**Robot arm for feeding press brakes**

**Who needs it and why**
- We build bending cells for sheet-metal shops. Another machine does the bending. This arm takes a blank from the stack and lays it on the transfer table.
- Sheets are oily and heavy, and lifting them by hand is slow and hurts backs.

**What it must do**
- Carry 20 kg at the gripping face, with the hand's own weight on top.
- Grip flat blanks of steel, stainless steel or aluminium, from 350 x 350 to 800 x 1,000 mm, from above.
- Lay a blank level, tip it or turn it to any heading.
- Serve surfaces 600 to 1,000 mm above the floor, with the blank's centre up to 1,300 mm from the arm's vertical turning axis, anywhere in a 300° arc.
- Swing a 20 kg blank through a quarter turn in 1.2 s.
- Return to a taught point within ±0.2 mm.
- Notice when two sheets stick together.

**Duty and surroundings**
- Two shifts, a blank every 30 s, at 5 to 40 °C, with oil and metal dust.

**Safety**
- If power or air fails, the arm stays put and keeps the blank.
- One fault in the grip must not drop 20 kg at rest.
- If the control fails, the three main joints must still stop.

**Fits and limits**
- Tool face to ISO 9409-1-50-4-M6, for other hands.
- Separate control cabinet: three-phase 200 V drives, 24 V DC. Air at 5 bar.
- Positions are kept while the power is off.
- Floor area at most 800 x 1,050 mm, bolted down. Mass at most 450 kg.

**Volume and cost**
- 60 a year. A middle-priced product: sound parts, no luxury.

The designer's answer:

**What a 20 kg blank asks of the arm**

The blank must take any position and any heading, so the arm needs six axes: swivel, shoulder, elbow, roll, bend and flange.

Two cases size it. The first is holding 20 kg straight out, for as long as the cell waits. The second is the quarter turn. At 120°/s with 0.3 s ramps it takes 90/120 + 0.3 = 1.05 s.

**Reach from a shoulder at 1,400 mm**

The shoulder stands 160 mm forward of the swivel axis. The lower arm is 650 mm long. The wrist centre lies 700 mm along the forearm, whose axis runs 110 mm above the elbow. Stretched, shoulder to wrist is 650 + √(700² + 110²) = 1,359 mm.

The cups' lips are 337 mm below the wrist centre. Over a 600 mm table the wrist is thus 463 mm below the shoulder, and reaches 160 + √(1,359² − 463²) = 1,437 mm.

The lower arm stands to one side, so the forearm can fold past it. A forked lower arm would load its joints evenly, but it needs a second bearing at each end and widens the elbow. The price of one side is twist: about 69 kg x 9.81 x 0.158 m = 107 N m. Between its openings, the closed section with 7 mm walls carries that at under 1 MPa.

**Six drives, and where each runs out**

Repeatability calls for reducers with little play: cycloidal ones on the three main axes, strain wave ones on the other three.

- Shoulder: the load asks 20 x 9.81 x 1.693 = 332 N m. With the links I estimate 780. The motor gives 7.2 x 141 x 0.8 = 812 N m and the reducer is rated at 890.
- Swivel: the same drive. Starting in 0.3 s at full reach takes about 106 kg m² x 7 rad/s² = 740 N m plus the rotor's share. The peak is 2,200.
- Elbow: 20 x 9.81 x 1.043 = 205 N m of load, about 300 with the links. The motor gives 3.2 x 141 x 0.8 = 361 and the reducer 410.
- Bend: 66 N m of load and about 10 of hand and fork, against the reducer's 82.
- Roll: about the same load, against 1.3 x 50 x 65/31 x 0.7 = 95 N m. Its crossed roller bearing is rated for 580 N m of tilt. I estimate 240 at rest and 550 at the elbow's peak; so thin a margin has to be worked out again with weighed links.
- Flange: the reducer's 25 N m holds 20 kg up to 25/196 = 127 mm off centre when the flange axis is level.

**Keeping the motors out of the wrist**

Bend and flange motors at the wrist would be simplest. But 3.6 kg moved 0.92 m forward adds 32 N m at the shoulder. The shafts saved give back about 15, but the shoulder has only some 30 in hand. The 140 mm long motors would also stand out beside the hand.

So all three 400 W motors sit behind the elbow. A spur pair drives the roll through a hollow reducer. Inside it run a 20 x 12 mm tube for the bend and an 8 mm shaft for the flange. Mitre gears turn both drives at the wrist, and a belt takes the flange drive past the bend axis.

The thin shaft turns at 2,500 rpm. On its end bearings alone, 789 mm apart, it would whirl at about 1,550 rpm. A bearing midway raises that to 6,200. Only the front bearings locate the long shafts: 30 degrees warmer, the aluminium forearm outgrows the steel by 0.27 mm.

**Turning 330° without breaking a cable**

Three 26 mm conduits would need a 56 mm hole through the swivel. A hollow reducer gives that, but pushes the motor off its axis and adds a gear stage.

I keep the motor on the axis and lead the conduits round the column in a 445 mm drum. Each rolls in its own lane, at radii of 141, 171 and 201 mm, as an upright loop of 82 mm radius. The loop moves only half as far as the swivel. Low walls keep the lanes apart.

Further on, two conduits coil inside the lower arm to give the elbow slack. A retractile coil serves the hand.

**A grip to survive one fault**

Magnets fail on aluminium, and clamps can't take the top sheet of a stack. Suction does both. Six 80 mm cups are rated at 170 N each at −60 kPa. At −75 kPa, with friction of 0.5, they hold (1,275 − 196) x 0.5 = 540 N sideways. The quarter turn asks 250 N.

Two circuits interleave, each with two corner cups and the middle cup of the far side. Either alone carries 20 kg, gripped at its centre, at 49, 49 and 98 N. Four cups would split into pairs, and the blank could tip about the line between them.

The cups span 270 x 290 mm over their lips, which suits the smallest blank. A sprung sensor stands 2 mm ahead of them and detects double sheets.

**Stops for a runaway**

Swivel, shoulder and elbow have buffered stops 1.5 to 3° beyond their working ranges. At peak torque the swivel's pin takes 2,200/0.131 = 16.8 kN. In a crash it bends and absorbs the energy. The shoulder meets polyurethane buffers at 2,200/0.152 = 14.5 kN; I estimate 44 kN in a crash. That is why the turret is ductile iron.

**Castings and sheet for sixty a year**

Sixty sets justify patterns, but not dies. Column, turret, lower arm, elbow housing, wrist body and fork are sand castings with 1.3° of draft and stock on the machined faces.

The castings from the lower arm outward are aluminium. In iron with the same walls they would weigh about 2.7 times as much, and the shoulder has only some 30 N m left.

The forearm is turned from thick tube. Carriage and pedestal are welded S235, with the mounting faces machined after welding. Covers are laser-cut sheet, bent where they need sides.

Motors, reducers, bearings, belts, mitre gears, cups and ejectors are bought.

**Building it, and getting back in**

The carriage, pedestal and column go up first, then the swivel drive from above. The drum is hung on the turret and both are lowered over the column. Shoulder drive, lower arm, elbow and forearm follow.

The wrist is built on the bench with both long shafts and slid into the forearm. The three motors behind the elbow go in next, then boxes, covers and hand. Pairs of gauge holes set each joint's zero.

**Check against the brief**

The model that follows lacks four things that are asked for below, and they hold up its release: check valves on the hand, a softer elbow stop or a stronger roll bearing, a cover for the drum or a way to clean it, and a stand for the column.

- Payload: to be tested. Calculated torque leaves only about 30 N m at the shoulder and 6 at the bend, so the links must be weighed. The tilting load on the main reducers' bearings is still to be checked.
- Blank sizes and materials: met for the smallest blank. Large thin sheets will sag; to be tested. The controller takes only gripping points within 40 mm of a blank's centre, for the grip's sake; the flange would bear 127 mm. On the smallest blank the limit must be (350 − 290)/2 = 30 mm, or cups overhang its edge.
- Any heading: met by six axes, with ±360° at the flange.
- Working area: met at its outer edge, 1,437 mm at the lowest table and 330° of swivel. How near the column a large blank can come is to be tested.
- Quarter turn: met by calculation, 1.05 s. The swivel's full peak would ask 550 N of the cups, so the controller lets it reach 120°/s in no less than 0.3 s, which asks 250 N.
- Repeatability: to be tested.
- Double sheets: sensor fitted; to be tested.
- Duty and heat: to be tested. The motor box has no vents and runs about 20 degrees over the room, so at 60 °C in a 40 °C shop. The motors' torque at that heat has to be worked out, and the box cooled if it falls short.
- Oil and metal dust: not shown. The drum is open round the column and needs a cover or a way to clean it.
- Power or air failure: every motor has a brake and each ejector a check valve. The brakes' holding torque and the vacuum's holding time are to be tested.
- One grip fault: met by calculation for the loss of one circuit with a level blank at rest, gripped within 40 mm of its centre. That centre then stays inside the triangle of the three cups left, whose nearest side is 95 x 105/√(95² + 210²) = 43 mm from the hand's middle. The worst cup carries 196 x (105 + 40)/210 = 135 N and holds 170 x 75/60 = 212; at the flange's 127 mm it would have to carry 217. With a tipped blank, to be tested. Missed if the hand's coil tears, since it carries both vacuum tubes. Each circuit needs a pilot-operated check valve on the hand to trap its vacuum. What feeds and switches the pilot air, and where valves and tubes find room beside the manifolds, has to be worked out; then the valves' holding time must be tested.
- Runaway: stops fitted on all three joints; crashes to be tested. The elbow's, at an estimated 26 kN x 0.099 m = 2,600 N m, would tilt the roll's bearing far beyond its 580: a softer stop or a stronger bearing is needed.
- Tool face and supplies: met, with four M6 on a 50 mm circle, a 31.5 mm recess and a 6 mm pin; 200 V motors, 24 V DC and air at 5 bar.
- Positions with power off: two lithium cells feed the encoders; their life is to be tested.
- Floor area: met, 720 x 912 mm over the feet. Four M16 anchors hold them; their pull in a crash is still to be calculated.
- Mass: not shown. I estimate 400 kg, of which carriage, pedestal and hand take about 180; all parts must be added up before release.
- Cost: not costed.

Two service weaknesses remain. Changing the swivel motor means lifting the column, though a hatch reaches its plugs. It needs a stand to bolt the column to, so that nobody reaches under a hanging load; how that stays upright with the arm on has to be worked out. A bent swivel pin must be sawn off.

design.py (build123d, millimetres) builds the pieces and their assembly, and ends with product, the parts list, where each made piece names the folder of its shop programs. Its other words: bodies: what moves as one, the first standing still; joins: how the copies of a body hold; joints: a tree, each at 0 in the pose drawn; stops: copies that meet at the end of a range; couples: gears, screws, belts and cables; springs: their two ends; cables: drawn only; order: each copy with the way it comes from, and how far; show: about six seconds of the product at work; stands: false if it is held, hung or bolted down; mounted: what a wall, door or bench holds; yearly: how many are made in a year; spec: the ratings, loads, sizes and flows of such a product; drives: what moves each axis; tools: tool points with their payload; tolerances: datums, sizes and fits that matter, by piece. Part 1 of 6:

FILE: design.py
import math
from bisect import bisect
from functools import cache
from itertools import accumulate
from types import SimpleNamespace as Sizes

from build123d import *


X, Y, Z = Vector(1, 0, 0), Vector(0, 1, 0), Vector(0, 0, 1)

# ---------------------------------------------------------------- axes and pose
SHOULDER_HEIGHT = 1400
SHOULDER_OFFSET = 160  # forward of the swivel axis
ARM_LENGTH = 650
ELBOW_OFFSET = 110  # from the elbow axis up to the roll axis
FOREARM_LENGTH = 700
FLANGE_REACH = 145  # from the wrist centre
# From the lower arm upright, the forearm level along x and the wrist straight
POSE = dict(swivel=-22, shoulder=21, elbow=-16, roll=0, bend=84, flange=-10)
RANGE = dict(swivel=(-165, 165), shoulder=(-90, 135), elbow=(-150, 70), roll=(-180, 180), bend=(-125, 125), flange=(-360, 360))

# ---------------------------------------------------------------- shop standards
DRAFT = 1.3
STOCK = 3  # on cast faces that are machined
LEAD_IN = 0.5
PITCH = {3: 0.5, 4: 0.7, 5: 0.8, 6: 1, 8: 1.25, 10: 1.5, 12: 1.75, 16: 2, 32: 1.5}
CLEARANCE = {3: 3.4, 4: 4.5, 5: 5.5, 6: 6.6, 8: 9, 10: 11, 12: 13.5, 16: 18}
CAP_HEAD = {3: (5.5, 2.5), 4: (7, 3), 5: (8.5, 4), 6: (10, 5), 8: (13, 6), 10: (16, 8), 12: (18, 10), 16: (24, 14)}  # ISO 4762: head, key
BUTTON_HEAD = {3: (5.7, 1.65, 2), 4: (7.6, 2.2, 2.5), 5: (9.5, 2.75, 3), 6: (10.5, 3.3, 4), 8: (14, 4.4, 5)}  # ISO 7380: head, height, key
COUNTERBORE = {3: 6.5, 4: 8, 5: 10, 6: 11, 8: 15, 10: 18}
PILOT_PLAY = 0.04  # off the diameter of a spigot
TUBE_PLAY = 0.08  # off the two large spigots in the forearm
SEAT_GRIP = 0.008  # on the diameter of a pressed bearing's seat
SEAT_PLAY = 0.02  # on the diameter of a seat in which a bearing's ring or a dowel slides, or a ring is bonded
DOWEL_POSITION = Sizes(foot=0.04, plate=0.025, wrist=0.02)  # the zones in which the holes of a pair of dowels stay
FACING = 1  # milled off the welded mounting plates
ZERO_HOLE = (4, 5)  # diameter and depth
KEYWAY = {3: (1.8, 1.4), 4: (2.5, 1.8), 5: (3, 2.3), 6: (3.5, 2.8)}  # DIN 6885: depth in shaft and hub
BEARINGS = {"688": (8, 16, 5, 10.6), "6900": (10, 22, 6, 13.8), "6903": (17, 30, 7, 21.2), "6003": (17, 35, 10, 22.8),
            "MR128": (8, 12, 3.5, 9.2), "6804": (20, 32, 7, 23.6), "6806": (30, 42, 7, 33.8), "6808": (40, 52, 7, 43.8)}  # bore, outside, width, inner ring
CIRCLIPS = {10: (9.6, 1, 1.8), 30: (28.6, 1.5, 3.5), 35: (37, 1.5, -3.4)}  # DIN 471 and 472: groove, thickness, width

# ---------------------------------------------------------------- bought drives
# A motor's flange is at z = 0 and its shaft points to +z
LARGE_MOTOR = Sizes(name="AC servomotor 1.5 kW 200 V, 7.2 N m, 130 square, with 24 V brake and absolute encoder", grams=8900, torque=7.2,
                    side=130, corner=162, pilot=110, pilot_h=6, pcd=145, screw=8, flange=12, frame=128, brake=42, cap=84, cap_l=32, shaft=22, shaft_l=55, key=6)
ELBOW_MOTOR = Sizes(name="AC servomotor 1 kW 200 V, 3.2 N m, 100 square, with 24 V brake and absolute encoder", grams=4700, torque=3.2,
                    side=100, corner=132, pilot=95, pilot_h=5, pcd=115, screw=8, flange=10, frame=112, brake=36, cap=72, cap_l=28, shaft=19, shaft_l=45, key=6)
WRIST_MOTOR = Sizes(name="AC servomotor 400 W 200 V, 1.3 N m, 60 square, with 24 V brake and absolute encoder", grams=1800, torque=1.3,
                    side=60, corner=80, pilot=50, pilot_h=3, pcd=70, screw=5, flange=7, frame=84, brake=32, cap=50, cap_l=24, shaft=14, shaft_l=30, key=5)
MOTOR_SCREWS = (45, 135, 225, 315)
MOTOR_COLLAR = 5  # the shaft's shoulder stands so far out of the flange
# A reducer's flange seats on z = 0; its body hangs below and its output looks up. pin: diameter, pitch circle, angle and depth of the dowel that clocks the link
LARGE_REDUCER = Sizes(name="cycloidal reducer 200, 141 to 1, 890 N m, sealed, with two angular contact bearings", grams=15500, ratio=141,
                      d=200, flange=24, pcd=183, screw=8, body=166, depth=32, top=40, face=46, out=140, out_pcd=112, out_screw=10, out_depth=20,
                      out_angles=[mid + 22 * k for mid in (135, 315) for k in range(-2, 3)], pin=(10, 112, 22, 12), motor=LARGE_MOTOR)
ELBOW_REDUCER = Sizes(name="cycloidal reducer 145, 141 to 1, 410 N m, sealed, with two angular contact bearings", grams=5600, ratio=141,
                      d=145, flange=18, pcd=132, screw=6, body=118, depth=26, top=29, face=35, out=100, out_pcd=76, out_screw=8, out_depth=16,
                      out_angles=range(0, 360, 30), pin=(6, 56, 45, 8), motor=ELBOW_MOTOR)
# Forearm, hand and 20 kg at the cups tilt the roll's bearing with 240 N m at rest, and with 550 N m at the elbow's peak torque
ROLL_REDUCER = Sizes(name="strain wave reducer 32, high-torque type, on a crossed roller bearing for 580 N m of tilt, sealed, hollow input, 50 to 1, 99 N m", grams=4100, ratio=50,
                     d=138, flange=10, pcd=125, screw=5, body=113, depth=30, top=20, face=24, out=96, out_pcd=74, out_screw=5, out_depth=12,
                     out_angles=range(0, 360, 30), pin=(5, 74, 15, 8), bore=36, end=50, end_z=-38, end_pcd=43)
BEND_REDUCER = Sizes(name="strain wave reducer 25, high-torque type, on a crossed roller bearing, sealed, input shaft 12, 80 to 1, 82 N m", grams=1950, ratio=80,
                     d=115, flange=9, pcd=102, screw=4, body=90, depth=27.5, top=17, face=21, out=76, out_pcd=57, out_screw=4, out_depth=9,
                     out_angles=range(0, 360, 30), pin=(4, 57, 15, 6), bore=0, end=12, end_z=-43, centre=36)
FLANGE_REDUCER = Sizes(name="strain wave reducer 20 on a crossed roller bearing, sealed, input shaft 8, 50 to 1, 25 N m", grams=1150, ratio=50,
                       d=95, flange=8, pcd=84, screw=3, body=74, depth=25.5, top=17, face=19, out=62, out_pcd=48, out_screw=4, out_depth=8,
                       out_angles=[22.5 + 45 * k for k in range(8)], pin=(4, 48, 180, 6), bore=0, end=8, end_z=-39, centre=28)
CASE_SCREWS = range(15, 375, 30)
PILOT_DEPTH = 5  # a cycloidal reducer's output stands so deep in the link that it carries
ADAPTER = Sizes(d=164, t=18, spigot=90, spigot_l=3, bore=50, pcd=146, angles=[22.5 + 45 * k for k in range(8)], seals=(98, 116), cord=2, port=180, way_z=11.5)
# A cycloidal reducer is greased from behind; the old grease passes its discs and bearings, and leaves by a plug in the middle of its output
GREASE = Sizes(thread=6, way=5, plug=5, sunk=0.5, outlet=(10, 8), access=18)

# ---------------------------------------------------------------- carriage and pedestal
CARRIAGE = Sizes(x=(-410, 290), y=(-440, 360), top=210, t=8, radius=12, rib_x=150, foot=(80, 10), anchor_x=(-290, 290))
PAD = Sizes(side=440, t=19)
PEDESTAL = Sizes(foot=410, top=330, t=24, d=305, wall=8, length=228, bore=200, bolts=(185, 120))
FOOT_BOLT, FOOT_BOLT_SQUARE, FOOT_DOWEL, FOOT_DOWELS = 16, 270, 12, ((60, 146), (-60, -146))
PEDESTAL_Z = CARRIAGE.top + PAD.t
COLUMN_Z = PEDESTAL_Z + 2 * PEDESTAL.t + PEDESTAL.length

# ---------------------------------------------------------------- column, from its foot up
TURRET_UNDER = -170  # from the shoulder's height
COLUMN = Sizes(d=236, wall=8, foot=330, foot_t=24, band=262, collar=226, window=(116, 64), window_z=247, earth_z=10,
               top=SHOULDER_HEIGHT + TURRET_UNDER - 3 - COLUMN_Z, seat=SHOULDER_HEIGHT + TURRET_UNDER + PILOT_DEPTH - LARGE_REDUCER.face - COLUMN_Z)
PLUG_BOX = Sizes(x=-205, w=164, z=(20, 188), wall=9, rim=19)
PLUG_PLATE = Sizes(w=160, h=150, t=5, z=108, screws=[(y, z) for y in (-72, 72) for z in (-62, 0, 62)], sockets=((-33, 24), (33, 24)), air=(48, -38))
SOCKET = Sizes(flange=51, t=4, d=40, pitch=39.7, plug=52, plug_l=180)  # MIL-DTL-5015, shell 28
POWER_SOCKET = Sizes(flange=63.5, t=4, d=54, pitch=49.2, plug=64, plug_l=SOCKET.plug_l)  # MIL-DTL-5015, shell 36
HATCH = Sizes(d=100, z=535, screws=58, h=132, angle=64, t=1.5)  # a hand's way to the swivel motor's plugs
LUG = Sizes(d=10, t=1.6, barrel=8, end=17, screw=5, lead=6.5)  # of an earth lead
BOARD = Sizes(w=84, h=50, t=1.6, at=(-14, -38), holes=[(x, y) for x in (-38, 38) for y in (-21, 21)], stand=10, cells=-11, plug=35)

# ---------------------------------------------------------------- turret, about the swivel axis at the shoulder's height
TURRET = Sizes(right=-110, left=20, r=137, wall=9, barrel_end=70, ring_r=129, ring_end=98, split=70, floor=-144, seats=-146, foot_r=111, side_wall=14,
               lip=-105, clip=(-25, 88), opening=174, ring_stock=12, eye=(88, -55), eye_top=137, marks=(-40, -88), mark_y=85)
HOOD = Sizes(t=1.5, rear=-112, top=136, r=140, bottom=-134, notch=(-43, 25, -50), trim=(1, 5), screws=((82, 124), (-103, -120)), rivets=((-58, 2), (-40, 2)))
SIGN = Sizes(w=100, t=1, top=42, bottom=-76, edge=6)  # top: the angle up the hood's curve
RIVET = Sizes(d=3, hole=3.1, head=6.3, rim=0.45, crown=1.3, bulb=4.3, mandrel=2)
MARK = Sizes(length=30, w=12, t=1.5, screw=3, pitch=20)  # the small plates on which a joint's zero is scribed
MOTOR_COVER = Sizes(w=176, h=174, depth=115, t=1.5, radius=10, flange=18)
DUCT_HEAD = Sizes(x=(-66, 50), h=86, z=-2, depth=90, t=3, floor=5, radius=4, flange=21, window=64)
DUCT = Sizes(w=76, d=54, wall=2, x=8, y=-166)
# The drum is open at the top. Each harness has a lane of its own in it: the lane's radius, the angles of its clip and of the foot of its loop at swivel 0,
# and the radius and angle at which it leaves through the lid
LANES = [Sizes(r=171, clip=140, loop=40, exit=(171, 273)), Sizes(r=201, clip=149, loop=-27, exit=(196, 73)), Sizes(r=141, clip=131, loop=40, exit=(156, 158))]
# Walls stand between the lanes on the floor and hang between them from the ceiling, to both sides of the front. Each loop springs its upper run against the ceiling,
# and two clips hold the first harness there as far as its loop never comes
LANE_WALL = Sizes(t=1.5, h=92, off=14.5, span=(0.2, 126))
CEILING = Sizes(z=197, play=0.2, clips=(132, 195), slot=(28, 60))
DRUM = Sizes(d=445, z=(-692, -440), t=1.5, floor=3, lid=5, bore=272, rim=14, deck=(-118, 10), ear=56, hose_d=34, gland_d=33, floor_d=(436, 240))
FLOOR_BRACKET = Sizes(w=30, t=3, legs=(46, 30), screw_z=-18, screw_r=149, angles=(40, 105))
CLIP = Sizes(d=26, t=2, w=14, offset=21, screw=4, spacer=26)  # the P-clips of harnesses and conduit
GUSSET = Sizes(r=160, t=2, end=5, heights=(190, 8))
# The stops lie 1.5 to 3 degrees beyond the controller's limits. Each holds its drive's peak torque, and takes one crash at full speed and reach with 20 kg,
# the rotor's energy and the fall into the buffer included
SWIVEL_STOP = Sizes(angle=35, r=131, pin=25, head=(32, 6), seat=50, out=33, sleeve=(31, 32), lug=(133, 30), lever=22)
STOP_BOSS = Sizes(x=(-137, -76), left=-40, top=-118, notch=(2, 6))  # on the turret's back, for that pin
# Shoulder, 15 kN and 385 J: a lug of the lower arm crushes a buffer by 23 mm at 44 kN. The turret's two lugs stand back to back, and their roots join in a saddle.
# lug: the turret's, out along the arm's flank where that meets the buffer, and on beyond it; dog: the arm's, from the axis, and its half angle
STOP = Sizes(overrun=3, y=81, r=152, buffer=(36, 50, 10), w=32, lug=((110, 50), (168, 50), (146, 84), (66, 119), (60, 104)), dog=(136, 170, 9), pad=(80, 100.5, 116))
# Elbow, 7 kN and 140 J: a sector of the lower arm crushes a buffer on a lug of the housing by 17 mm at 26 kN. tips: the angles of the two buffers' faces
ELBOW_STOP = Sizes(tips=(4, 66), r=(88, 110), top=98, y=87, buffer=(22, 30, 6), overrun=2, dog_y=(78, 97))

# ---------------------------------------------------------------- lower arm, from the shoulder axis up
HUB = Sizes(r=130, y=(100, 225), edge=22, wall=8, floor=124, opening=172, cap=210, cap_t=3, cap_pcd=192, rim=17, slot=(162, 26, -108, -32),
            mouth=(76, 36), eye=76, clips=((-45, 14), (45, -14)))
# The tube's sections: along, inner side, outer side, half the width, fullness
ARM_ROWS = [(40, 110, 214, 112, 3), (90, 105, 219, 101, 3), (135, 103, 222, 90, 2.8), (200, 101, 222, 86, 2.7), (400, 96, 222, 85, 2.6),
            (560, 94, 222, 83, 2.6), (750, 94, 222, 81, 2.6)]
ARM = Sizes(wall=7, boss_r=78, boss_y=62, floor=88, well=100, mouth=((225, 577), (100, 722)), pads=((98, 143), (529, 580)), pad_w=46, hole=(182, 197, 20),
            earth=(102, 200))

# ---------------------------------------------------------------- elbow, about its axis; the forearm points along x
# The housing's sections: along, bottom, top, half the width, fullness
ELBOW_ROWS = [(-80, 54, 233, 74.5, 8), (0, 54, 233, 74.5, 8), (62, 53, 233, 74.5, 7), (100, 44, 214, 74.5, 4), (135, 36, 188, 74.5, 2.2), (160, 35.5, 184.5, 74.5, 2), (200, 35.5, 184.5, 74.5, 2)]
ELBOW = Sizes(wall=7, rear=-75, gear_floor=-57, bearing=-52, pinion_floor=-49, bulkhead=-41, roll_seat=175, nose=195, barrel_r=81, motor_y=-14, side=60, top=235, pad_y=77,
              hoses=((-8, 200), (42, 200)), way=(2, 56, 194, 221), hatch=(5, 0, 56), seal=60, seal_gap=0.3, grease_y=-1.5, drain=(-66, -28, 54.6), earth=(25, 73.5, 158), mark=(-90, 48))
MOTOR_PLATE = Sizes(w=148, z=(53, 233), t=12, corner=6, edge=1.5, screws=((-62, 72), (62, 72), (-62, 135), (64, 152), (-64, 217), (65, 196)), dowels=((-62, 100), (62, 100)))
BEND_CENTRES, ROLL_MOTOR_ANGLE, BEND_MOTOR_ANGLE = 75, 116, 56  # where the roll and bend motors stand round the roll axis
# The pinion passes its motor's pilot bore. The hardened teeth run in fluid grease, at 12 m/s for the second that a fast roll lasts;
# a shaft seal on each of the wheel's hubs keeps it from the roll tube, the bearings and the belt
ROLL_GEARS = Sizes(m=1.5, pinion=31, wheel=65, backlash=0.12, x=(-72, -60), hub=28)
ROLL_SEAL = Sizes(rear=45, front=42, wall=5, w=4, hub=7, recess=41, room=48)
ROLL_TUBE = Sizes(d=30, bore=23, flange=56, t=5, key=(4, 16))
BRACKET = Sizes(x=-125, t=10, boss=27, pillar=12, pillar_seat=2, screws=((-44, 74), (44, 74), (-46, 128), (56, 126)))
BEND_BELT = Sizes(pitch=5, teeth=(30, 24), length=285, w=9, x=-110, land=0.57, back=1.2, tooth=2.1, shift=1)
REAR_BOX = Sizes(x=(-320, -75.5), z=(51, 235), inside=149, t=1.5, radius=18, screws=(86, 118, 178), grommet=(-104, -57), grommet_d=23)
REAR_PANEL = Sizes(x=(-298, -128), w=142, t=1.5, lap=20, edge=9)  # under the rear box
VALVE_BOX = Sizes(x=(-290, 70), top=346, w=142, t=2, cover=1.5, radius=3, lip=22, silencers=((52, 254), (14, 254)), gland=(-34, 270), units=(-46, 46), unit_x=-170, stand=(7.1, 8), clinch=5.4)
TEE = Sizes(x=-96, d=(13, 15), run=20, branch=24, lug=-12)
TUBE, AIR_TUBE, AIR_HOSE, SIGNAL_LEAD = 6, 8, 10, 4

# ---------------------------------------------------------------- forearm, along the roll axis from over the elbow
FOREARM = Sizes(x=(212, 490), collar=142, rear=132, waist=120, step=455, front=116, bores=(104, 92), hub_pcd=118, neck_pcd=105, plug_x=470, screws=[22.5 + 45 * k for k in range(8)])
NECK = Sizes(flange=10, d=(95, 92), end=606, bore=80, wall=12, spigot=50, tip=657, pcd=60, dowel=4, dowels=(90, 270))
# Each long shaft is ground true and runs in three ball bearings: the outer would whirl at 15,000 rpm and turns at 3,700, the inner at 6,200 and 2,500
# The outer's hubs have standard keyways; its keys are of the low form, so that their seats leave a wall of 1. Their flanks bear 55 MPa at the motor's peak
BEND_SHAFT = Sizes(d=20, bore=12, seat=17, key=(5, 14), key_h=3, keyway=1.5, shoulder=21, middle=200)
FLANGE_SHAFT = Sizes(seat=8, rear=-130, flat=7.4, bearings=(-115, 280))
CROSS_KEY = (3, 10)

# ---------------------------------------------------------------- wrist, about its centre
WRIST = Sizes(neck=(70, 62), barrel=68, right=-38, seat=62, room=52, floor=-22)
FORK = Sizes(cheek=42, outer=101, d=100, seat=112, nose=20, boss=26, pad=-46, screws=((95, -26), (95, 26)))
LARGE_MITRE = Sizes(m=1.5, teeth=30, face=7)
SMALL_MITRE = Sizes(m=1.25, teeth=20, face=5.5, hub=14, end=21.5, pin=17.5)
PINION_END, WHEEL_END = 47, 34  # the large mitre gears' hubs end so far from the wrist centre
CARTRIDGE = Sizes(d=28, inner=-23.5, flange=48, t=4, pcd=39, spigot=30, outer=-54)
WRIST_BELT = Sizes(pitch=3, teeth=(30, 30), length=219, w=9, y=-63, land=0.38, back=0.9, tooth=1.2)
LOWER_SHAFT_X = (WRIST_BELT.length - WRIST_BELT.teeth[0] * WRIST_BELT.pitch) / 2
TENSIONER = Sizes(d=16, throw=2.5, h=13, screw=5)  # half a turn of its eccentric takes up 0.8 of the wrist belt
BELT_CASE = Sizes(r=39, end=104, corner=9, floor=-56, outer=-76, pocket=29, passage=38, cover=3, screws=((-34, 0), (0, -34), (0, 34), (76, -34), (76, 34), (99, 0)))
TOOL_FLANGE = Sizes(d=63, pcd=50, screw=6, recess=31.5, recess_l=6, pin=6)  # ISO 9409-1-50-4-M6

# The lead to the hand is a retractile coil of five cores: two vacuum tubes, the sheet sensor's lead, and two plugged tubes for other hands
CONDUIT = Sizes(d=26, r=17, pitch=34, cores=(TUBE, TUBE, SIGNAL_LEAD, 4, 4), sleeve=30, lead_in=24,
                hang=((188, -84, 200), (234, -90, 85), (278, -90, -16), (345, -90, -106), (423, -88, -148), (495, -85, -145), (556, -82, -106)))

# ---------------------------------------------------------------- hand; z points from the flange to the work
HAND = Sizes(d=80, length=58, bore=62, floor=8, pcd=71, plate=(220, 166, 8), bar=(30, 40, 2, 240), bars=(-95, 0, 95), stems=(-105, 105), screws=(-60, 60),
             sensor=(48, -62), clip=(-83, -66), manifolds=((58, 0), (-58, 0)), recess=2, pin=(4, 10), key_hole=7)
MANIFOLD = Sizes(h=18, ports=9, port_h=12, end=19, screws=(-7, 7))
STEM = Sizes(thread=14, rod=8, stroke=20, seat=162, spring=(17.5, 1.2), nut=(21, 7))
SENSOR = Sizes(thread=24, rod=16, stroke=25, proud=2, head=(30, 28), stud=(12, 10), bush=(46, 110), spring=(29, 1.8), nut=(30, 6))  # on a sprung holder


# ================================================================ features that many pieces share
def polar(r, angle):
    return r * math.cos(math.radians(angle)), r * math.sin(math.radians(angle))


def beside(angle, side, out, on):
    """The point (x, z) that lies out along the radius at an angle from +z toward +x, and on beyond that radius to one side."""
    return tuple(a + b for a, b in zip(polar(out, 90 - angle), polar(on, 90 - angle - side * 90)))


def facing(at, out):
    """The plane through a point that looks along out."""
    out = Vector(out).normalized()
    return Plane(at, x_dir=Y if abs(out.X) > 0.99 else X - out * out.X, z_dir=out)


def ring(plane, pcd, angles, z=0):
    return [plane.from_local_coords((*polar(pcd / 2, a), z)) for a in angles]


def outline(points):
    """A sketch through corners (x, y) or (x, y, radius)."""
    if sum(a[0] * b[1] - a[1] * b[0] for a, b in zip(points, points[1:] + points[:1])) < 0:
        points = points[::-1]
    with BuildSketch() as sketch:
        Polygon(*[p[:2] for p in points], align=None)
        for x, y, radius in (p for p in points if len(p) > 2 and p[2]):
            fillet(sketch.vertices().sort_by_distance((x, y, 0))[0], radius)
    return sketch.sketch


def corners(x0, x1, y0, y1, radius=0):
    return [(x0, y0, radius), (x1, y0, radius), (x1, y1, radius), (x0, y1, radius)]


def spin(points, plane=Plane.XY, mode=Mode.ADD):
    """Revolves corners (radius, height) about the plane's normal."""
    section = Plane(plane.origin, x_dir=plane.x_dir, z_dir=-plane.y_dir)
    return revolve(section * outline(points), Axis(plane.origin, plane.z_dir), mode=mode)


def raise_up(sketch, plane, low, high, mode=Mode.ADD, taper=0):
    """Extrudes a sketch from low to high along the plane's normal."""
    return extrude(plane.offset(low) * sketch, abs(high - low), dir=plane.z_dir * math.copysign(1, high - low), taper=taper, mode=mode)


def drafted(sketch, plane, height, draft=DRAFT):
    """A block that stands to both sides of a parting plane."""
    with BuildPart() as block:
        for way in (-1, 1):
            raise_up(sketch, plane, 0, way * height, taper=draft)
    return block.part


def end_draft(plane, x0, x1, y0, y1, height):
    """Trims the casting that is being built to a drafted block, so that its flat ends leave the sand."""
    add(drafted(outline(corners(x0, x1, y0, y1)), plane, height), mode=Mode.INTERSECT)


@cache
def disc(d, bore=0, at=(0, 0)):
    with BuildSketch() as sketch:
        with Locations(at):
            Circle(d / 2)
            if bore:
                Circle(bore / 2, mode=Mode.SUBTRACT)
    return sketch.sketch


def hexagon(across):
    return outline([polar(across / math.sqrt(3), a) for a in range(0, 360, 60)])


def sector(inner, outer, start, end):
    """A part of a ring between two radii and two angles."""
    with BuildSketch() as sketch:
        add(disc(2 * outer, 2 * inner))
        add(outline([(0, 0), *[polar(2 * outer, start + (end - start) * k / 3) for k in range(4)]]), mode=Mode.INTERSECT)
    return sketch.sketch


def slot(a, b, width):
    with BuildSketch() as sketch:
        with Locations(((a[0] + b[0]) / 2, (a[1] + b[1]) / 2)):
            SlotCenterToCenter(math.dist(a, b), width, rotation=math.degrees(math.atan2(b[1] - a[1], b[0] - a[0])))
    return sketch.sketch


def stepped(outside, inside=(), edge=LEAD_IN):
    """The half section of a turned piece. Both contours list (diameter, z) with z rising; square outer corners are chamfered."""
    points = [(d / 2, z) for d, z in outside] + ([(d / 2, z) for d, z in inside[::-1]] or [(0, outside[-1][1]), (0, outside[0][1])])
    section = []
    for before, here, after in zip(points[-1:] + points, points, points[1:] + points[:1]):
        a, b = Vector(here) - Vector(before), Vector(after) - Vector(here)
        size = min(edge, 0.35 * a.length, 0.35 * b.length)
        if here[0] > 0 and size > 0.15 and a.normalized().cross(b.normalized()).Z > 0.95:
            section += [tuple(Vector(here) - a.normalized() * size)[:2], tuple(Vector(here) + b.normalized() * size)[:2]]
        else:
            section.append(here)
    return section


def steps(start, *lengths):
    """A contour of cylinders: where it starts, then (diameter, where it ends) for each."""
    ends = [start] + [z for _, z in lengths]
    return [point for (d, z), before in zip(lengths, ends) for point in ((d, before), (d, z))]


def holes(name, out, spots, d, depth, kind="clear", sunk=None, above=0, cored=0, point=140):
    """Round features with their mouths at spots, machined from the side out.
    kind: clear, blind, tap, tap through, dowel, ream, spot (a spot face), seat (a bored fit) or room (milled; with depth 0 a facing).
    sunk: a counterbore (d, depth); above: metal that may stand over the mouth; cored: the opening that is there before; point: the angle of its drill."""
    return Sizes(name=name, out=Vector(out).normalized(), spots=[Vector(p) for p in spots], d=d, depth=depth, kind=kind, sunk=sunk, above=above, cored=cored, point=point)


def bolt_holes(name, out, spots, screw, depth, sunk=0, above=0):
    return holes(name, out, spots, CLEARANCE[screw], depth, sunk=(COUNTERBORE[screw], sunk) if sunk else None, above=above)


def fixing(name, out, spots, depth, above):
    """Holes through which a casting is screwed to its fixture, with the heads sunk under the cutter"""
    return {name: holes("fixture holes", out, spots, 8.5, depth, above=above), name + "_heads": holes("room for the fixture's screws", out, spots, 16, 5, "blind", above=above)}


def zero_hole(out, at):
    """Both links of a joint have one. At the joint's zero they stand in line, and a gauge with two pins goes in"""
    return holes("zero hole H7", out, [at], *ZERO_HOLE, "dowel", above=1.5, point=118)


def clock_hole(unit, plane, z, out, through=0):
    """For the dowel in a reducer's output; the plane's normal is the reducer's axis."""
    d, pcd, angle, depth = unit.pin
    return holes("dowel hole", out, ring(plane, pcd, [angle], z), d, through or depth + 1, "ream" if through else "dowel")


def grease_port(name, out, at, depth, above=0):
    """A thread for a nipple or plug, and the drilled way behind it."""
    return {name: holes("grease thread", out, [at], GREASE.thread, GREASE.plug + 2, "tap", above=above), name + "_way": holes("grease way", out, [at], GREASE.way, depth, above=above)}


def pocket(name, plane, sketch, depth, above=0, kind="pocket"):
    """A milled recess below a plane; with depth 0 a facing, and as kind "key" a keyway."""
    return Sizes(name=name, out=plane.z_dir, plane=plane, sketch=sketch, depth=depth, above=above, kind=kind)


def drill_depth(hole):
    """How deep the full diameter of the drill goes in a blind hole."""
    return hole.depth + (3 * PITCH[hole.d] if hole.kind == "tap" else 1.5)


def hole_section(hole):
    r, top = hole.d / 2, hole.above + 0.01
    points = [(0, top), (r, top)]
    if hole.sunk:
        points = [(0, top), (hole.sunk[0] / 2, top), (hole.sunk[0] / 2, -hole.sunk[1]), (r, -hole.sunk[1])]
    if hole.kind == "seat":
        points = [(0, top), (r + LEAD_IN, top), (r + LEAD_IN, 0), (r, -LEAD_IN)]
    if hole.kind in ("tap", "dowel"):
        core = r - (PITCH[hole.d] / 2 if hole.kind == "tap" else 0.03)
        return points + [(r, -hole.depth), (core, -hole.depth), (core, -drill_depth(hole)), (0, -drill_depth(hole) - core / math.tan(math.radians(hole.point / 2)))]
    return points + [(r, -hole.depth), (0, -hole.depth - r * math.tan(math.radians(31)) * (hole.kind == "blind"))]


@cache
def cutter(section):
    with BuildPart() as tool:
        spin(list(section))
    return tool.part


def machine(features):
    """Takes holes and pockets out of the piece that is being built."""
    for feature in vars(features).values():
        if hasattr(feature, "sketch"):
            raise_up(feature.sketch, feature.plane, -feature.depth, feature.above + 0.01, Mode.SUBTRACT)
        else:
            add([facing(p, feature.out).location * cutter(tuple(hole_section(feature))) for p in feature.spots], mode=Mode.SUBTRACT)


def turned(section, features=None):
    """A piece from the lathe, about z."""
    with BuildPart() as piece:
        spin(section)
        machine(features or Sizes())
    return piece.part


def plate(sketch, t, features=None, plane=Plane.XY):
    """A flat piece that lies on a plane."""
    with BuildPart() as piece:
        raise_up(sketch, plane, 0, t)
        machine(features or Sizes())
    return piece.part


def strip(plane, path, t, width):
    """A bent sheet: path lists the corners (x, y, inner radius) of one face, the metal lies on its left, and it is width long along the plane's normal."""
    return Sizes(plane=plane, path=path, t=t, width=width)


def bent(sheet, features=None):
    ways = [(Vector(b[:2]) - Vector(a[:2])).normalized() for a, b in zip(sheet.path, sheet.path[1:])]
    near, far = [], []
    for point, a, b in zip(sheet.path, ways[:1] + ways, ways + ways[-1:]):
        other = Vector(point[:2]) + Z.cross(a + b) * (sheet.t / (1 + a.dot(b)))
        radii = (point[2] + sheet.t, point[2])[::1 if a.cross(b).Z > 0 else -1] if len(point) > 2 else (0, 0)
        near.append((*point[:2], radii[0]))
        far.append((other.X, other.Y, radii[1]))
    with BuildPart() as piece:
        raise_up(outline(near + far[::-1]), sheet.plane, 0, sheet.width)
        machine(features or Sizes())
    return piece.part


def hub_keyway(bore, width):
    """The section of a DIN 6885 keyway in a hub, toward +x."""
    return outline(corners(0, bore / 2 + KEYWAY[width][1], -width / 2, width / 2))


def shaft_keyway(d, key, z, depth=None):
    """The keyway for a key (width, length) about the height z, on the +x side of a shaft."""
    return pocket("keyway", facing((d / 2, 0, z), X), slot((0, (key[0] - key[1]) / 2), (0, (key[1] - key[0]) / 2), key[0]), depth or KEYWAY[key[0]][0], kind="key")


def mark_holes(r):
    """In a mark plate that is rolled about z to the radius r."""
    angles = [math.degrees(side * MARK.pitch / 2 / r) for side in (-1, 1)]
    return Sizes(**{f"screw_{k}": bolt_holes("screw hole", polar(1, a), [(*polar(r + MARK.t, a), MARK.w / 2)], MARK.screw, MARK.t + 0.1) for k, a in enumerate(angles)})


def mark_half_angle(r):
    return math.degrees(MARK.length / 2 / r)


def mark_plate(r):
    return plate(sector(r, r + MARK.t, -mark_half_angle(r), mark_half_angle(r)), MARK.w, mark_holes(r))


def mark_seat(centre, r, angle):
    """The plane of a mark plate on a drafted ring about y."""
    (x, z), lean = polar(1, 90 - angle), math.tan(math.radians(DRAFT))
    out, along = Vector(x, lean, z).normalized(), Vector(-x * lean, 1, -z * lean).normalized()
    return Plane(Vector(centre) + Vector(x, 0, z) * r - out * r - along * MARK.w / 2, x_dir=out, z_dir=along)


def mark_threads(name, seat, r, depth, kind):
    return {f"{name}_{k}": holes("mark plate thread", seat.from_local_coords(hole.out) - seat.origin, [seat.from_local_coords(hole.spots[0] - hole.out * MARK.t)], MARK.screw, depth, kind, above=0.5)
            for k, hole in enumerate(vars(mark_holes(r)).values())}


def tooth_half_angle(m, teeth, backlash, r):
    """Half the angle that an involute tooth of 20 degrees fills at the radius r."""
    pitch_r = m * teeth / 2
    involute = lambda at: math.tan(a := math.acos(min(pitch_r * math.cos(math.radians(20)) / at, 1))) - a
    return math.degrees((math.pi * m / 2 - backlash) / 2 / pitch_r + involute(pitch_r) - involute(r))


def tooth_gap(m, teeth, backlash, onto=lambda r, angle: polar(r, angle)):
    """The gap between two teeth, about +x."""
    radii = [m * teeth / 2 + m * k for k in (-1.25, -0.7, 0, 0.6, 1.2)]
    flank = [(r, 180 / teeth - tooth_half_angle(m, teeth, backlash, r)) for r in radii]
    upper, lower = [onto(r, a) for r, a in flank], [onto(r, -a) for r, a in flank]
    with BuildSketch() as gap:
        with BuildLine():
            Spline(*upper)
            Spline(*lower)
            Line(upper[0], lower[0])
            Line(upper[-1], lower[-1])
        make_face()
    return gap.sketch


def section(x, y0, y1, half, n):
    """A cast section across x, from y0 to y1 and half high to each side of the parting, with draft. n: 2 an ellipse, 8 nearly square."""
    y, width, lean, edges = (y0 + y1) / 2, (y1 - y0) / 2, math.tan(math.radians(DRAFT)) * half * min(n - 2, 1), []
    for high in (half, -half):
        turns = [k * math.pi / 400 for k in range(401)]
        rise = [abs(math.sin(t)) ** (2 / n) if 0 < k < 400 else 0 for k, t in enumerate(turns)]
        fine = [Vector(x, y + (width - lean * r) * math.copysign(abs(math.cos(t)) ** (2 / n), math.cos(t)), high * r) for t, r in zip(turns, rise)]
        run = [0, *accumulate((b - a).length for a, b in zip(fine, fine[1:]))]
        spots = [(bisect(run, s := run[-1] * k / 16) - 1, s) for k in range(1, 16)]
        points = [fine[0], *(fine[i] + (fine[i + 1] - fine[i]) * ((s - run[i]) / (run[i + 1] - run[i])) for i, s in spots), fine[-1]]
        ways = [Vector(0, -lean, way * high).normalized() * (run[-1] / 16) for way in (1, -1)]
        edges.append(Edge.make_spline(points, ways, parameters=list(range(17)), scale=False))
    return Wire(edges)


def limb(rows, plane, wall=0, count=18):
    """A smooth solid through rows of section(), taken at even steps so that it doesn't bulge; with wall, the room inside it."""
    rates = [[(v - u) / (b[0] - a[0]) for u, v in zip(a, b)] for a, b in zip(rows, rows[1:])]
    slopes = [rates[0], *([2 * p * q / (p + q) if p * q > 0 else 0 for p, q in zip(a, b)] for a, b in zip(rates, rates[1:])), rates[-1]]
    wires = []
    for i in range(count):
        x = rows[0][0] + (rows[-1][0] - rows[0][0]) * i / (count - 1)
        k = min(bisect([r[0] for r in rows], x), len(rows) - 1) - 1
        h = rows[k + 1][0] - rows[k][0]
        t = (x - rows[k][0]) / h
        _, y0, y1, half, n = [(1 + 2 * t) * (1 - t) ** 2 * a + t * (1 - t) ** 2 * h * p + t * t * (3 - 2 * t) * b + t * t * (t - 1) * h * q
                              for a, b, p, q in zip(rows[k], rows[k + 1], slopes[k], slopes[k + 1])]
        wires.append(plane * section(x, y0 + wall, y1 - wall, half - wall, n))
    return Solid.make_loft(wires)


SIDE = Plane.XZ  # sketches in x and z, raised toward -y
END = Plane.YZ  # sketches in y and z, raised toward +x
ABOUT_X, ABOUT_Y = facing((0, 0, 0), X), facing((0, 0, 0), Y)


# ================================================================ carriage and pedestal: welded steel
def square(side, z):
    return [(x * side / 2, y * side / 2, z) for x in (-1, 1) for y in (-1, 1)]


PEDESTAL_BOLTS = [(sx * x, sy * y) for x, y in (PEDESTAL.bolts, PEDESTAL.bolts[::-1]) for sx in (-1, 1) for sy in (-1, 1)]
DECK_LOW, DECK_LENGTH = CARRIAGE.foot[1], CARRIAGE.x[1] - CARRIAGE.x[0]
DECK = strip(END.offset(CARRIAGE.x[0]), [(CARRIAGE.y[1], DECK_LOW), (CARRIAGE.y[1], CARRIAGE.top, CARRIAGE.radius),
                                         (CARRIAGE.y[0], CARRIAGE.top, CARRIAGE.radius), (CARRIAGE.y[0], DECK_LOW)], CARRIAGE.t, DECK_LENGTH)
DECK_CUTS = Sizes(bolts=holes("room for the bolts", Z, [(*p, CARRIAGE.top) for p in PEDESTAL_BOLTS], 22, CARRIAGE.t))
DECK_INSIDE = (CARRIAGE.y[0] + CARRIAGE.t, CARRIAGE.y[1] - CARRIAGE.t, CARRIAGE.top - CARRIAGE.t)
PAD_CUTS = Sizes(bolts=holes("pedestal threads", Z, [(*p, PAD.t) for p in PEDESTAL_BOLTS], FOOT_BOLT, PAD.t, "tap through"))
PEDESTAL_FOOT_CUTS = Sizes(bolts=bolt_holes("bolt holes", Z, [(*p, PEDESTAL.t) for p in PEDESTAL_BOLTS], FOOT_BOLT, PEDESTAL.t),
                           bore=holes("lightening hole", Z, [(0, 0, PEDESTAL.t)], PEDESTAL.bore, PEDESTAL.t))
PEDESTAL_TOP_CUTS = Sizes(bore=PEDESTAL_FOOT_CUTS.bore,
                          bolts=holes("column threads", Z, square(FOOT_BOLT_SQUARE, PEDESTAL.t), FOOT_BOLT, PEDESTAL.t, "tap through"),
                          dowels=holes("dowel holes", Z, [(*p, PEDESTAL.t) for p in FOOT_DOWELS], FOOT_DOWEL, PEDESTAL.t, "ream"))


def square_plate(side, t, features):
    return plate(outline(corners(-side / 2, side / 2, -side / 2, side / 2, 12)), t, features)


def make_carriage_deck():
    return bent(DECK, DECK_CUTS)


def make_carriage_web():
    """Closes each end of the deck; two more stand under the pedestal."""
    front, back, top = DECK_INSIDE
    return plate(outline([(front, DECK_LOW), (back, DECK_LOW), (back, top, CARRIAGE.radius + 1), (front, top, CARRIAGE.radius + 1)]), CARRIAGE.t)


def make_carriage_foot():
    width, t = CARRIAGE.foot
    anchors = Sizes(anchors=bolt_holes("anchor holes", Z, [(x, -30, t) for x in CARRIAGE.anchor_x], FOOT_BOLT, t))
    return plate(outline(corners(-DECK_LENGTH / 2 - 10, DECK_LENGTH / 2 + 10, 24 - width, 24, 6)), t, anchors)


def make_carriage_pad():
    return square_plate(PAD.side, PAD.t, PAD_CUTS)


def make_pedestal_foot():
    return square_plate(PEDESTAL.foot, PEDESTAL.t, PEDESTAL_FOOT_CUTS)


def make_pedestal_tube():
    return plate(disc(PEDESTAL.d, PEDESTAL.d - 2 * PEDESTAL.wall), PEDESTAL.length)


def make_pedestal_top():
    return square_plate(PEDESTAL.top, PEDESTAL.t, PEDESTAL_TOP_CUTS)


# ================================================================ column: grey iron, parted at y = 0
SWIVEL_SEAT = facing((0, 0, COLUMN.seat), Z)
PLUG_FACE = Plane((PLUG_BOX.x, 0, PLUG_PLATE.z), x_dir=-Y, z_dir=-X)
HATCH_SCREWS = [(-COLUMN.d / 2, 0, HATCH.z + side * HATCH.screws) for side in (-1, 1)]
FLOOR_Z = SHOULDER_HEIGHT + DRUM.z[0] - COLUMN_Z
FLOOR_BRACKET_ANGLES = [side * a for side in (1, -1) for a in FLOOR_BRACKET.angles]
STOP_LUG_Z = (COLUMN.seat - 22, SHOULDER_HEIGHT + TURRET_UNDER - SWIVEL_STOP.lever - COLUMN_Z)
EARTH_SPOT = (0.5 - COLUMN.foot / 2, 0, COLUMN.earth_z)


def reducer_seat(unit, seat, rise, room, cored=0):
    """What a link needs to take a reducer's case: room for its flange, the bore that centres it, and threads."""
    return dict(flange_room=holes("room for the reducer's flange", seat.z_dir, [seat.origin + seat.z_dir * rise], unit.d + 3, rise, "room", above=STOCK, cored=unit.body - 2 * STOCK),
                pilot=holes("reducer bore H7", seat.z_dir, [seat.origin], unit.body, room, "seat", cored=cored or unit.body - 2 * STOCK),
                case=holes("reducer threads", seat.z_dir, ring(seat, unit.pcd, CASE_SCREWS), unit.screw, 2.5 * unit.screw, "tap"))


def bolt_pads(side):
    """Seats for the foot's two bolts on one side."""
    return {f"pad_{side}_{y}": pocket("bolt seat", Plane((side * COLUMN.foot / 2, 0, 0), x_dir=Y, z_dir=X * side),
                                      outline(corners(y - 36, y + 36, *sorted((side * COLUMN.foot_t, side * (COLUMN.foot_t + 22))), 10.5)), 50, above=2)
            for y in (-FOOT_BOLT_SQUARE // 2 - 6, FOOT_BOLT_SQUARE // 2 + 6)}


COLUMN_CUTS = Sizes(
    foot_fixing=holes("fixture holes", -Z, [(x, y, 0) for x in (-90, 90) for y in (-148, 148)], 8.5, COLUMN.foot_t + 4, above=6),
    seat_fixing=holes("fixture holes", Z, ring(SWIVEL_SEAT, LARGE_REDUCER.pcd, range(0, 360, 90)), 6.6, 48, above=STOCK + 1),
    sole=pocket("foot", facing((0, 0, 0), -Z), outline(corners(-190, 190, -190, 190, 41)), 0, above=8),
    bolts=bolt_holes("bolt holes", -Z, square(FOOT_BOLT_SQUARE, 0), FOOT_BOLT, COLUMN.foot_t + 4),
    dowels=holes("dowel holes", -Z, [(*p, 0) for p in FOOT_DOWELS], FOOT_DOWEL, 12, "dowel"),
    rim=holes("top", Z, [(0, 0, COLUMN.top)], COLUMN.collar + 10, 0, "room", above=6, cored=190),
    **reducer_seat(LARGE_REDUCER, SWIVEL_SEAT, COLUMN.top - COLUMN.seat, 40),
    plug_face=pocket("plug box", PLUG_FACE, outline(corners(-105, 105, -105, 105, 41)), 0, above=7),
    plate=holes("plate threads", -X, [PLUG_FACE.from_local_coords(p) for p in PLUG_PLATE.screws], 5, 10, "tap"),
    window=pocket("harness window", facing((-COLUMN.d / 2, 0, COLUMN.window_z), -X), outline(corners(*[side * size / 2 for size in COLUMN.window for side in (-1, 1)], 16)), 27),
    hatch=holes("hand hole", -X, [(-COLUMN.d / 2, 0, HATCH.z)], HATCH.d, 22, "room"),
    hatch_screws=holes("hatch threads", -X, HATCH_SCREWS, 5, COLUMN.wall + 1, "tap through"),
    grease=holes("way to the grease nipple", -X, [(-COLUMN.d / 2, 0, COLUMN.seat - LARGE_REDUCER.depth - ADAPTER.t + ADAPTER.way_z)], GREASE.access, (COLUMN.d - LARGE_REDUCER.body) / 2 + 4, above=(COLUMN.band - COLUMN.d) / 2),
    earth_seat=holes("seat of the earth lug", -X, [EARTH_SPOT], 16, 0, "spot", above=2),
    earth=holes("earth thread", -X, [EARTH_SPOT], LUG.screw, 9, "tap"),
    **bolt_pads(-1), **bolt_pads(1),
    zero=zero_hole(Y, (0, COLUMN.collar / 2, COLUMN.top - 10)),
    **{f"bracket_{k}": holes("floor bracket thread", polar(1, a), [(*polar(COLUMN.d / 2, a), FLOOR_Z + FLOOR_BRACKET.screw_z)], 6, COLUMN.wall + 1, "tap through")
       for k, a in enumerate(FLOOR_BRACKET_ANGLES)})


@cache
def column_body():
    r, band, collar, half = COLUMN.d / 2, COLUMN.band / 2, COLUMN.collar / 2, COLUMN.foot / 2
    with BuildPart() as body:
        spin([(0, 10), (r + 14, 10), (r + 14, 24), (r, 40, 20), (r, COLUMN.seat - 38, 10), (band, COLUMN.seat - 26, 4), (band, COLUMN.seat + 2, 4),
              (collar, COLUMN.seat + 8, 4), (collar, COLUMN.top + 9), (0, COLUMN.top + 9)])
        end_draft(SIDE, -200, 200, 0, COLUMN.top + 5, half)
        add(drafted(outline(corners(-half, half, -5.8, COLUMN.foot_t + 5.5)), SIDE, half))
        add(drafted(outline(corners(PLUG_BOX.x - 5, -60, *PLUG_BOX.z)), SIDE, PLUG_BOX.w / 2))
        reach, width = SWIVEL_STOP.lug
        raise_up(outline(corners(collar - 8, reach, -width / 2, width / 2, 3)), Plane.XY.rotated((0, 0, SWIVEL_STOP.angle)), *STOP_LUG_Z)
    return body.part


@cache
def column_core(past=12):
    """The room inside; it runs past the openings."""
    r, throat, flange = COLUMN.d / 2 - COLUMN.wall, LARGE_REDUCER.body / 2 - STOCK, LARGE_REDUCER.d / 2 - 1.5
    low, high = PLUG_BOX.z
    with BuildPart() as core:
        spin([(0, -past), (r, -past), (r, COLUMN.seat - 58, 20), (throat, COLUMN.seat - 32, 4), (throat, COLUMN.seat + STOCK), (flange, COLUMN.seat + STOCK),
              (flange, COLUMN.top + past), (0, COLUMN.top + past)])
        for inset, start in ((PLUG_BOX.wall, PLUG_BOX.x + 16), (PLUG_BOX.rim, PLUG_BOX.x - past)):
            raise_up(outline(corners(inset - PLUG_BOX.w / 2, PLUG_BOX.w / 2 - inset, low + inset + 4, high - inset, 8)), END, start, -50)
    return core.part


def make_column():
    with BuildPart() as column:
        add(column_body())
        add(column_core(), mode=Mode.SUBTRACT)
        machine(COLUMN_CUTS)
    return column.part


HATCH_CUTS = Sizes(screws=bolt_holes("screw holes", -X, [(x - HATCH.t, y, z - HATCH.z + HATCH.h / 2) for x, y, z in HATCH_SCREWS], 5, HATCH.t + 0.5))


def make_hatch_cover():
    return plate(sector(COLUMN.d / 2, COLUMN.d / 2 + HATCH.t, 180 - HATCH.angle / 2, 180 + HATCH.angle / 2), HATCH.h, HATCH_CUTS)


BOARD_SPOTS = [(BOARD.at[0] + x, BOARD.at[1] + y) for x, y in BOARD.holes]
SOCKET_SCREWS = [(x + u, y + v) for (x, y), size in zip(PLUG_PLATE.sockets, (POWER_SOCKET, SOCKET)) for u, v, _ in square(size.pitch, 0)]
PLUG_PLATE_CUTS = Sizes(
    screws=bolt_holes("screw holes", Z, [(*p, PLUG_PLATE.t) for p in PLUG_PLATE.screws], 5, PLUG_PLATE.t),
    power=holes("power socket hole", Z, [(*PLUG_PLATE.sockets[0], PLUG_PLATE.t)], POWER_SOCKET.d + 1, PLUG_PLATE.t),
    signal=holes("signal socket hole", Z, [(*PLUG_PLATE.sockets[1], PLUG_PLATE.t)], SOCKET.d + 1, PLUG_PLATE.t),
    air=holes("air hole", Z, [(*PLUG_PLATE.air, PLUG_PLATE.t)], 16.5, PLUG_PLATE.t),
    socket_screws=holes("socket threads", Z, [(*p, PLUG_PLATE.t) for p in SOCKET_SCREWS], 4, PLUG_PLATE.t, "tap through"),
    board=holes("standoff holes", Z, [(*p, PLUG_PLATE.t) for p in BOARD_SPOTS], 4.2, PLUG_PLATE.t, "ream"))


def make_plug_plate():
    return plate(outline(corners(-PLUG_PLATE.w / 2, PLUG_PLATE.w / 2, -PLUG_PLATE.h / 2, PLUG_PLATE.h / 2, 6)), PLUG_PLATE.t, PLUG_PLATE_CUTS)


BOARD_CUTS = Sizes(screws=holes("screw holes", Z, [(*p, BOARD.t) for p in BOARD.holes], 3.2, BOARD.t),
                   pegs=holes("cell holders' pegs", Z, [(BOARD.cells + x, y, BOARD.t) for x in (-8.475, 8.475) for y in (-11, 11)], 3.2, BOARD.t))


def make_battery_board():
    """Two lithium cells keep the six absolute encoders counting while the power is off, and a capacitor while the cells are changed"""
    return plate(outline(corners(-BOARD.w / 2, BOARD.w / 2, -BOARD.h / 2, BOARD.h / 2)), BOARD.t, BOARD_CUTS)


def seal_groove(bore):
    """Inner and outer diameter and depth of a face groove that squeezes an O-ring by a quarter."""
    return bore - 0.2, bore + 2.7 * ADAPTER.cord, 0.75 * ADAPTER.cord


def seal_pocket(plane, bore, gap=0):
    """The groove for an O-ring against a face that stands gap off the plane."""
    inner, outer, depth = seal_groove(bore)
    return pocket("O-ring groove", plane, disc(outer, inner), depth - gap, kind="groove")


ADAPTER_SECTION = stepped(steps(0, (ADAPTER.d, ADAPTER.t), (ADAPTER.spigot - PILOT_PLAY, ADAPTER.t + ADAPTER.spigot_l)),
                          steps(0, (LARGE_MOTOR.pilot + PILOT_PLAY, LARGE_MOTOR.pilot_h + 1), (ADAPTER.bore, ADAPTER.t + ADAPTER.spigot_l)))

ADAPTER_CUTS = Sizes(
    motor=holes("motor threads", -Z, ring(Plane.XY, LARGE_MOTOR.pcd, MOTOR_SCREWS), LARGE_MOTOR.screw, ADAPTER.t, "tap through"),
    screws=bolt_holes("screw holes", -Z, ring(Plane.XY, ADAPTER.pcd, ADAPTER.angles), 6, ADAPTER.t, sunk=7),
    front_seal=seal_pocket(Plane.XY.offset(ADAPTER.t), ADAPTER.seals[0]), back_seal=seal_pocket(facing((0, 0, 0), -Z), ADAPTER.seals[1]),
    port=holes("grease inlet", -Z, ring(Plane.XY, ADAPTER.pcd, [ADAPTER.port]), GREASE.thread, 10, "tap"),
    **grease_port("cross", polar(1, ADAPTER.port), (*polar(ADAPTER.d / 2, ADAPTER.port), ADAPTER.way_z), (ADAPTER.d - ADAPTER.bore) / 2 + 0.5))


def make_motor_adapter():
    """Centres a 130 motor on the back of a large reducer and closes its grease room. The inlet has two mouths: a nipple in the one that can be reached, a plug in the other"""
    return turned(ADAPTER_SECTION, ADAPTER_CUTS)


# ================================================================ turret: ductile iron, parted at its right face
SHOULDER_SEAT = facing((SHOULDER_OFFSET, HUB.y[0] + PILOT_DEPTH - LARGE_REDUCER.face, 0), Y)
SWIVEL_OUTPUT = facing((0, 0, TURRET_UNDER + PILOT_DEPTH), Z)
STOP_ANGLES = {side: RANGE["shoulder"][side > 0] + side * (STOP.overrun + STOP.dog[2]) for side in (-1, 1)}  # of the arm's flank where it meets a buffer
SWIVEL_DOG_SPOT = polar(SWIVEL_STOP.r, SWIVEL_STOP.angle + 180)
TURRET_MARKS = [mark_seat((SHOULDER_OFFSET, TURRET.mark_y, 0), TURRET.ring_r, angle) for angle in TURRET.marks]


def stop_lug(side):
    """The outline of a lug on the turret's ring that carries a shoulder buffer."""
    return outline([(SHOULDER_OFFSET + x, z) for x, z in (beside(STOP_ANGLES[side], side, *corner) for corner in STOP.lug)])


def stop_thread(side):
    (x, z), (u, w) = beside(STOP_ANGLES[side], side, STOP.r, STOP.buffer[1]), beside(STOP_ANGLES[side], side, 0, -1)
    return holes("buffer thread", (u, 0, w), [(SHOULDER_OFFSET + x, STOP.y, z)], STOP.buffer[2], 10, "tap", above=0.5)


COVER_SCREWS = [(SHOULDER_OFFSET + x, z * (MOTOR_COVER.h / 2 + 11)) for x in (-50, 50) for z in (-1, 1)]
DUCT_SCREWS = [(x, DUCT_HEAD.z + z) for x in (DUCT_HEAD.x[0] - 13, DUCT_HEAD.x[1] + 13) for z in (-28, 28)]
HOOD_EDGE_Y = TURRET.right + TURRET.side_wall / 2
HOOD_EDGE_SCREWS = [((48, HOOD_EDGE_Y, HOOD.top - HOOD.t), Z), ((HOOD.rear + HOOD.t, HOOD_EDGE_Y, -70), -X)]
TURRET_FIXING = [(SHOULDER_OFFSET + x, z) for x, z in (polar(112, a) for a in MOTOR_SCREWS)]
TURRET_CUTS = Sizes(
    **fixing("right_fixing", -Y, [(x, TURRET.right, z) for x, z in TURRET_FIXING], TURRET.side_wall + 2, STOCK + 1),
    **fixing("ring_fixing", Y, [(x, TURRET.ring_end, z) for x, z in TURRET_FIXING], TURRET.ring_end - TURRET.left + 8, TURRET.ring_stock + 1),
    **fixing("floor_fixing", -Z, [(*p, TURRET_UNDER) for p in ((-64, -78), (52, -80), (-80, 6), (-4, 92), (-56, 72))], TURRET.floor - TURRET_UNDER + 2, 7),
    right=pocket("right face", SIDE.offset(-TURRET.right), outline(corners(-140, 325, -200, 165, 41)), 0, above=STOCK + 1),
    cover=holes("cover threads", -Y, [(x, TURRET.right, z) for x, z in COVER_SCREWS], 5, 12, "tap through"),
    duct=holes("duct threads", -Y, [(x, TURRET.right, z) for x, z in DUCT_SCREWS], 6, TURRET.side_wall + 1, "tap through"),
    window=holes("harness window", -Y, [(DUCT.x - 10, TURRET.right, DUCT_HEAD.z)], DUCT_HEAD.window, TURRET.side_wall + 1, "room"),
    rim=holes("ring face", Y, [(SHOULDER_OFFSET, TURRET.ring_end, 0)], 2 * TURRET.ring_r + 6, 0, "room", above=TURRET.ring_stock + 1, cored=190),
    **reducer_seat(LARGE_REDUCER, SHOULDER_SEAT, TURRET.ring_end - SHOULDER_SEAT.origin.Y, 41),
    sole=pocket("underside", facing((0, 0, TURRET_UNDER), -Z), outline(corners(-140, 140, -140, 140, 41)), 0, above=9),
    output=holes("output pilot H7", -Z, [(0, 0, TURRET_UNDER)], LARGE_REDUCER.out, PILOT_DEPTH, "seat"),
    screws=bolt_holes("output screw holes", -Z, ring(SWIVEL_OUTPUT, LARGE_REDUCER.out_pcd, LARGE_REDUCER.out_angles), LARGE_REDUCER.out_screw, 21),
    seats=holes("seats of the output screws", Z, ring(Plane.XY, LARGE_REDUCER.out_pcd, LARGE_REDUCER.out_angles, TURRET.seats), 21, 0, "spot", above=3),
    dog=holes("stop dog hole H7", -Z, [(*SWIVEL_DOG_SPOT, TURRET_UNDER)], SWIVEL_STOP.pin, SWIVEL_STOP.seat + 2, "ream"),
    dog_seat=holes("seat of the stop dog's head", Z, [(*SWIVEL_DOG_SPOT, TURRET_UNDER + SWIVEL_STOP.seat)], SWIVEL_STOP.head[0] + 2, 0, "spot", above=3),
    grease=holes("way to the grease outlet", -Z, [SWIVEL_OUTPUT.origin], GREASE.access, TURRET.floor - SWIVEL_OUTPUT.origin.Z + 1, above=PILOT_DEPTH + 7),
    clock=clock_hole(LARGE_REDUCER, SWIVEL_OUTPUT, 0, -Z),
    clip_seat=holes("seat of the harness clip", Z, [(*TURRET.clip, TURRET.seats)], 12, 0, "spot", above=3),
    clip=holes("clip thread", Z, [(*TURRET.clip, TURRET.seats)], CLIP.screw, 10, "tap"),
    swivel_zero=zero_hole(Y, (0, TURRET.foot_r - 2, TURRET_UNDER + 12)), shoulder_zero=zero_hole(X, (SHOULDER_OFFSET + TURRET.ring_r, STOP.y, 0)),
    eye_seat=holes("seat for a lifting eye", Z, [(*TURRET.eye, TURRET.eye_top - 3)], 34, 0, "room", above=4),
    eye=holes("thread for a lifting eye", Z, [(*TURRET.eye, TURRET.eye_top - 3)], 12, 42, "tap through"),
    hood=holes("hood threads", Y, [(x, TURRET.left, z) for x, z in HOOD.screws], 5, 10, "tap"),
    **{f"edge_{k}": holes("hood thread", out, [at], 5, 10, "tap", above=0.5) for k, (at, out) in enumerate(HOOD_EDGE_SCREWS)},
    **mark_threads("top_mark", TURRET_MARKS[0], TURRET.ring_r, 6, "tap"), **mark_threads("rear_mark", TURRET_MARKS[1], TURRET.ring_r, 6, "tap"),
    stop_0=stop_thread(-1), stop_1=stop_thread(1))


@cache
def turret_body():
    """The outside, with the room under the hood still filled."""
    start, shrink = -TURRET.right, math.tan(math.radians(DRAFT))
    rear, top, under, r = HOOD.rear + HOOD.t, HOOD.top - HOOD.t, TURRET_UNDER - 5.8, TURRET.r
    with BuildSketch() as side:
        add(outline([(rear, under), (TURRET.foot_r, under), (SHOULDER_OFFSET + 40, 12 - r), (SHOULDER_OFFSET, r), (TURRET.split, r), (TURRET.split, top), (rear, top, HOOD.r)]))
        add(disc(2 * r, at=(SHOULDER_OFFSET, 0)))
    with BuildPart() as body:
        raise_up(side.sketch, SIDE, start, start + STOCK, taper=DRAFT)
        raise_up(side.sketch, SIDE, start, -TURRET.left, taper=DRAFT)
        barrel = lambda y: r - shrink * (y - TURRET.right)
        spin([(0, TURRET.left), (barrel(TURRET.left), TURRET.left), (barrel(TURRET.barrel_end), TURRET.barrel_end, 2), (TURRET.ring_r + 0.3, TURRET.barrel_end),
              (TURRET.ring_r - 0.6, TURRET.ring_end + TURRET.ring_stock), (0, TURRET.ring_end + TURRET.ring_stock)], facing((SHOULDER_OFFSET, 0, 0), Y))
        add([turret_foot(), stop_boss()])
        for side in (-1, 1):
            raise_up(stop_lug(side), SIDE, -STOP.y - STOP.w / 2, -STOP.y + STOP.w / 2)
    return body.part
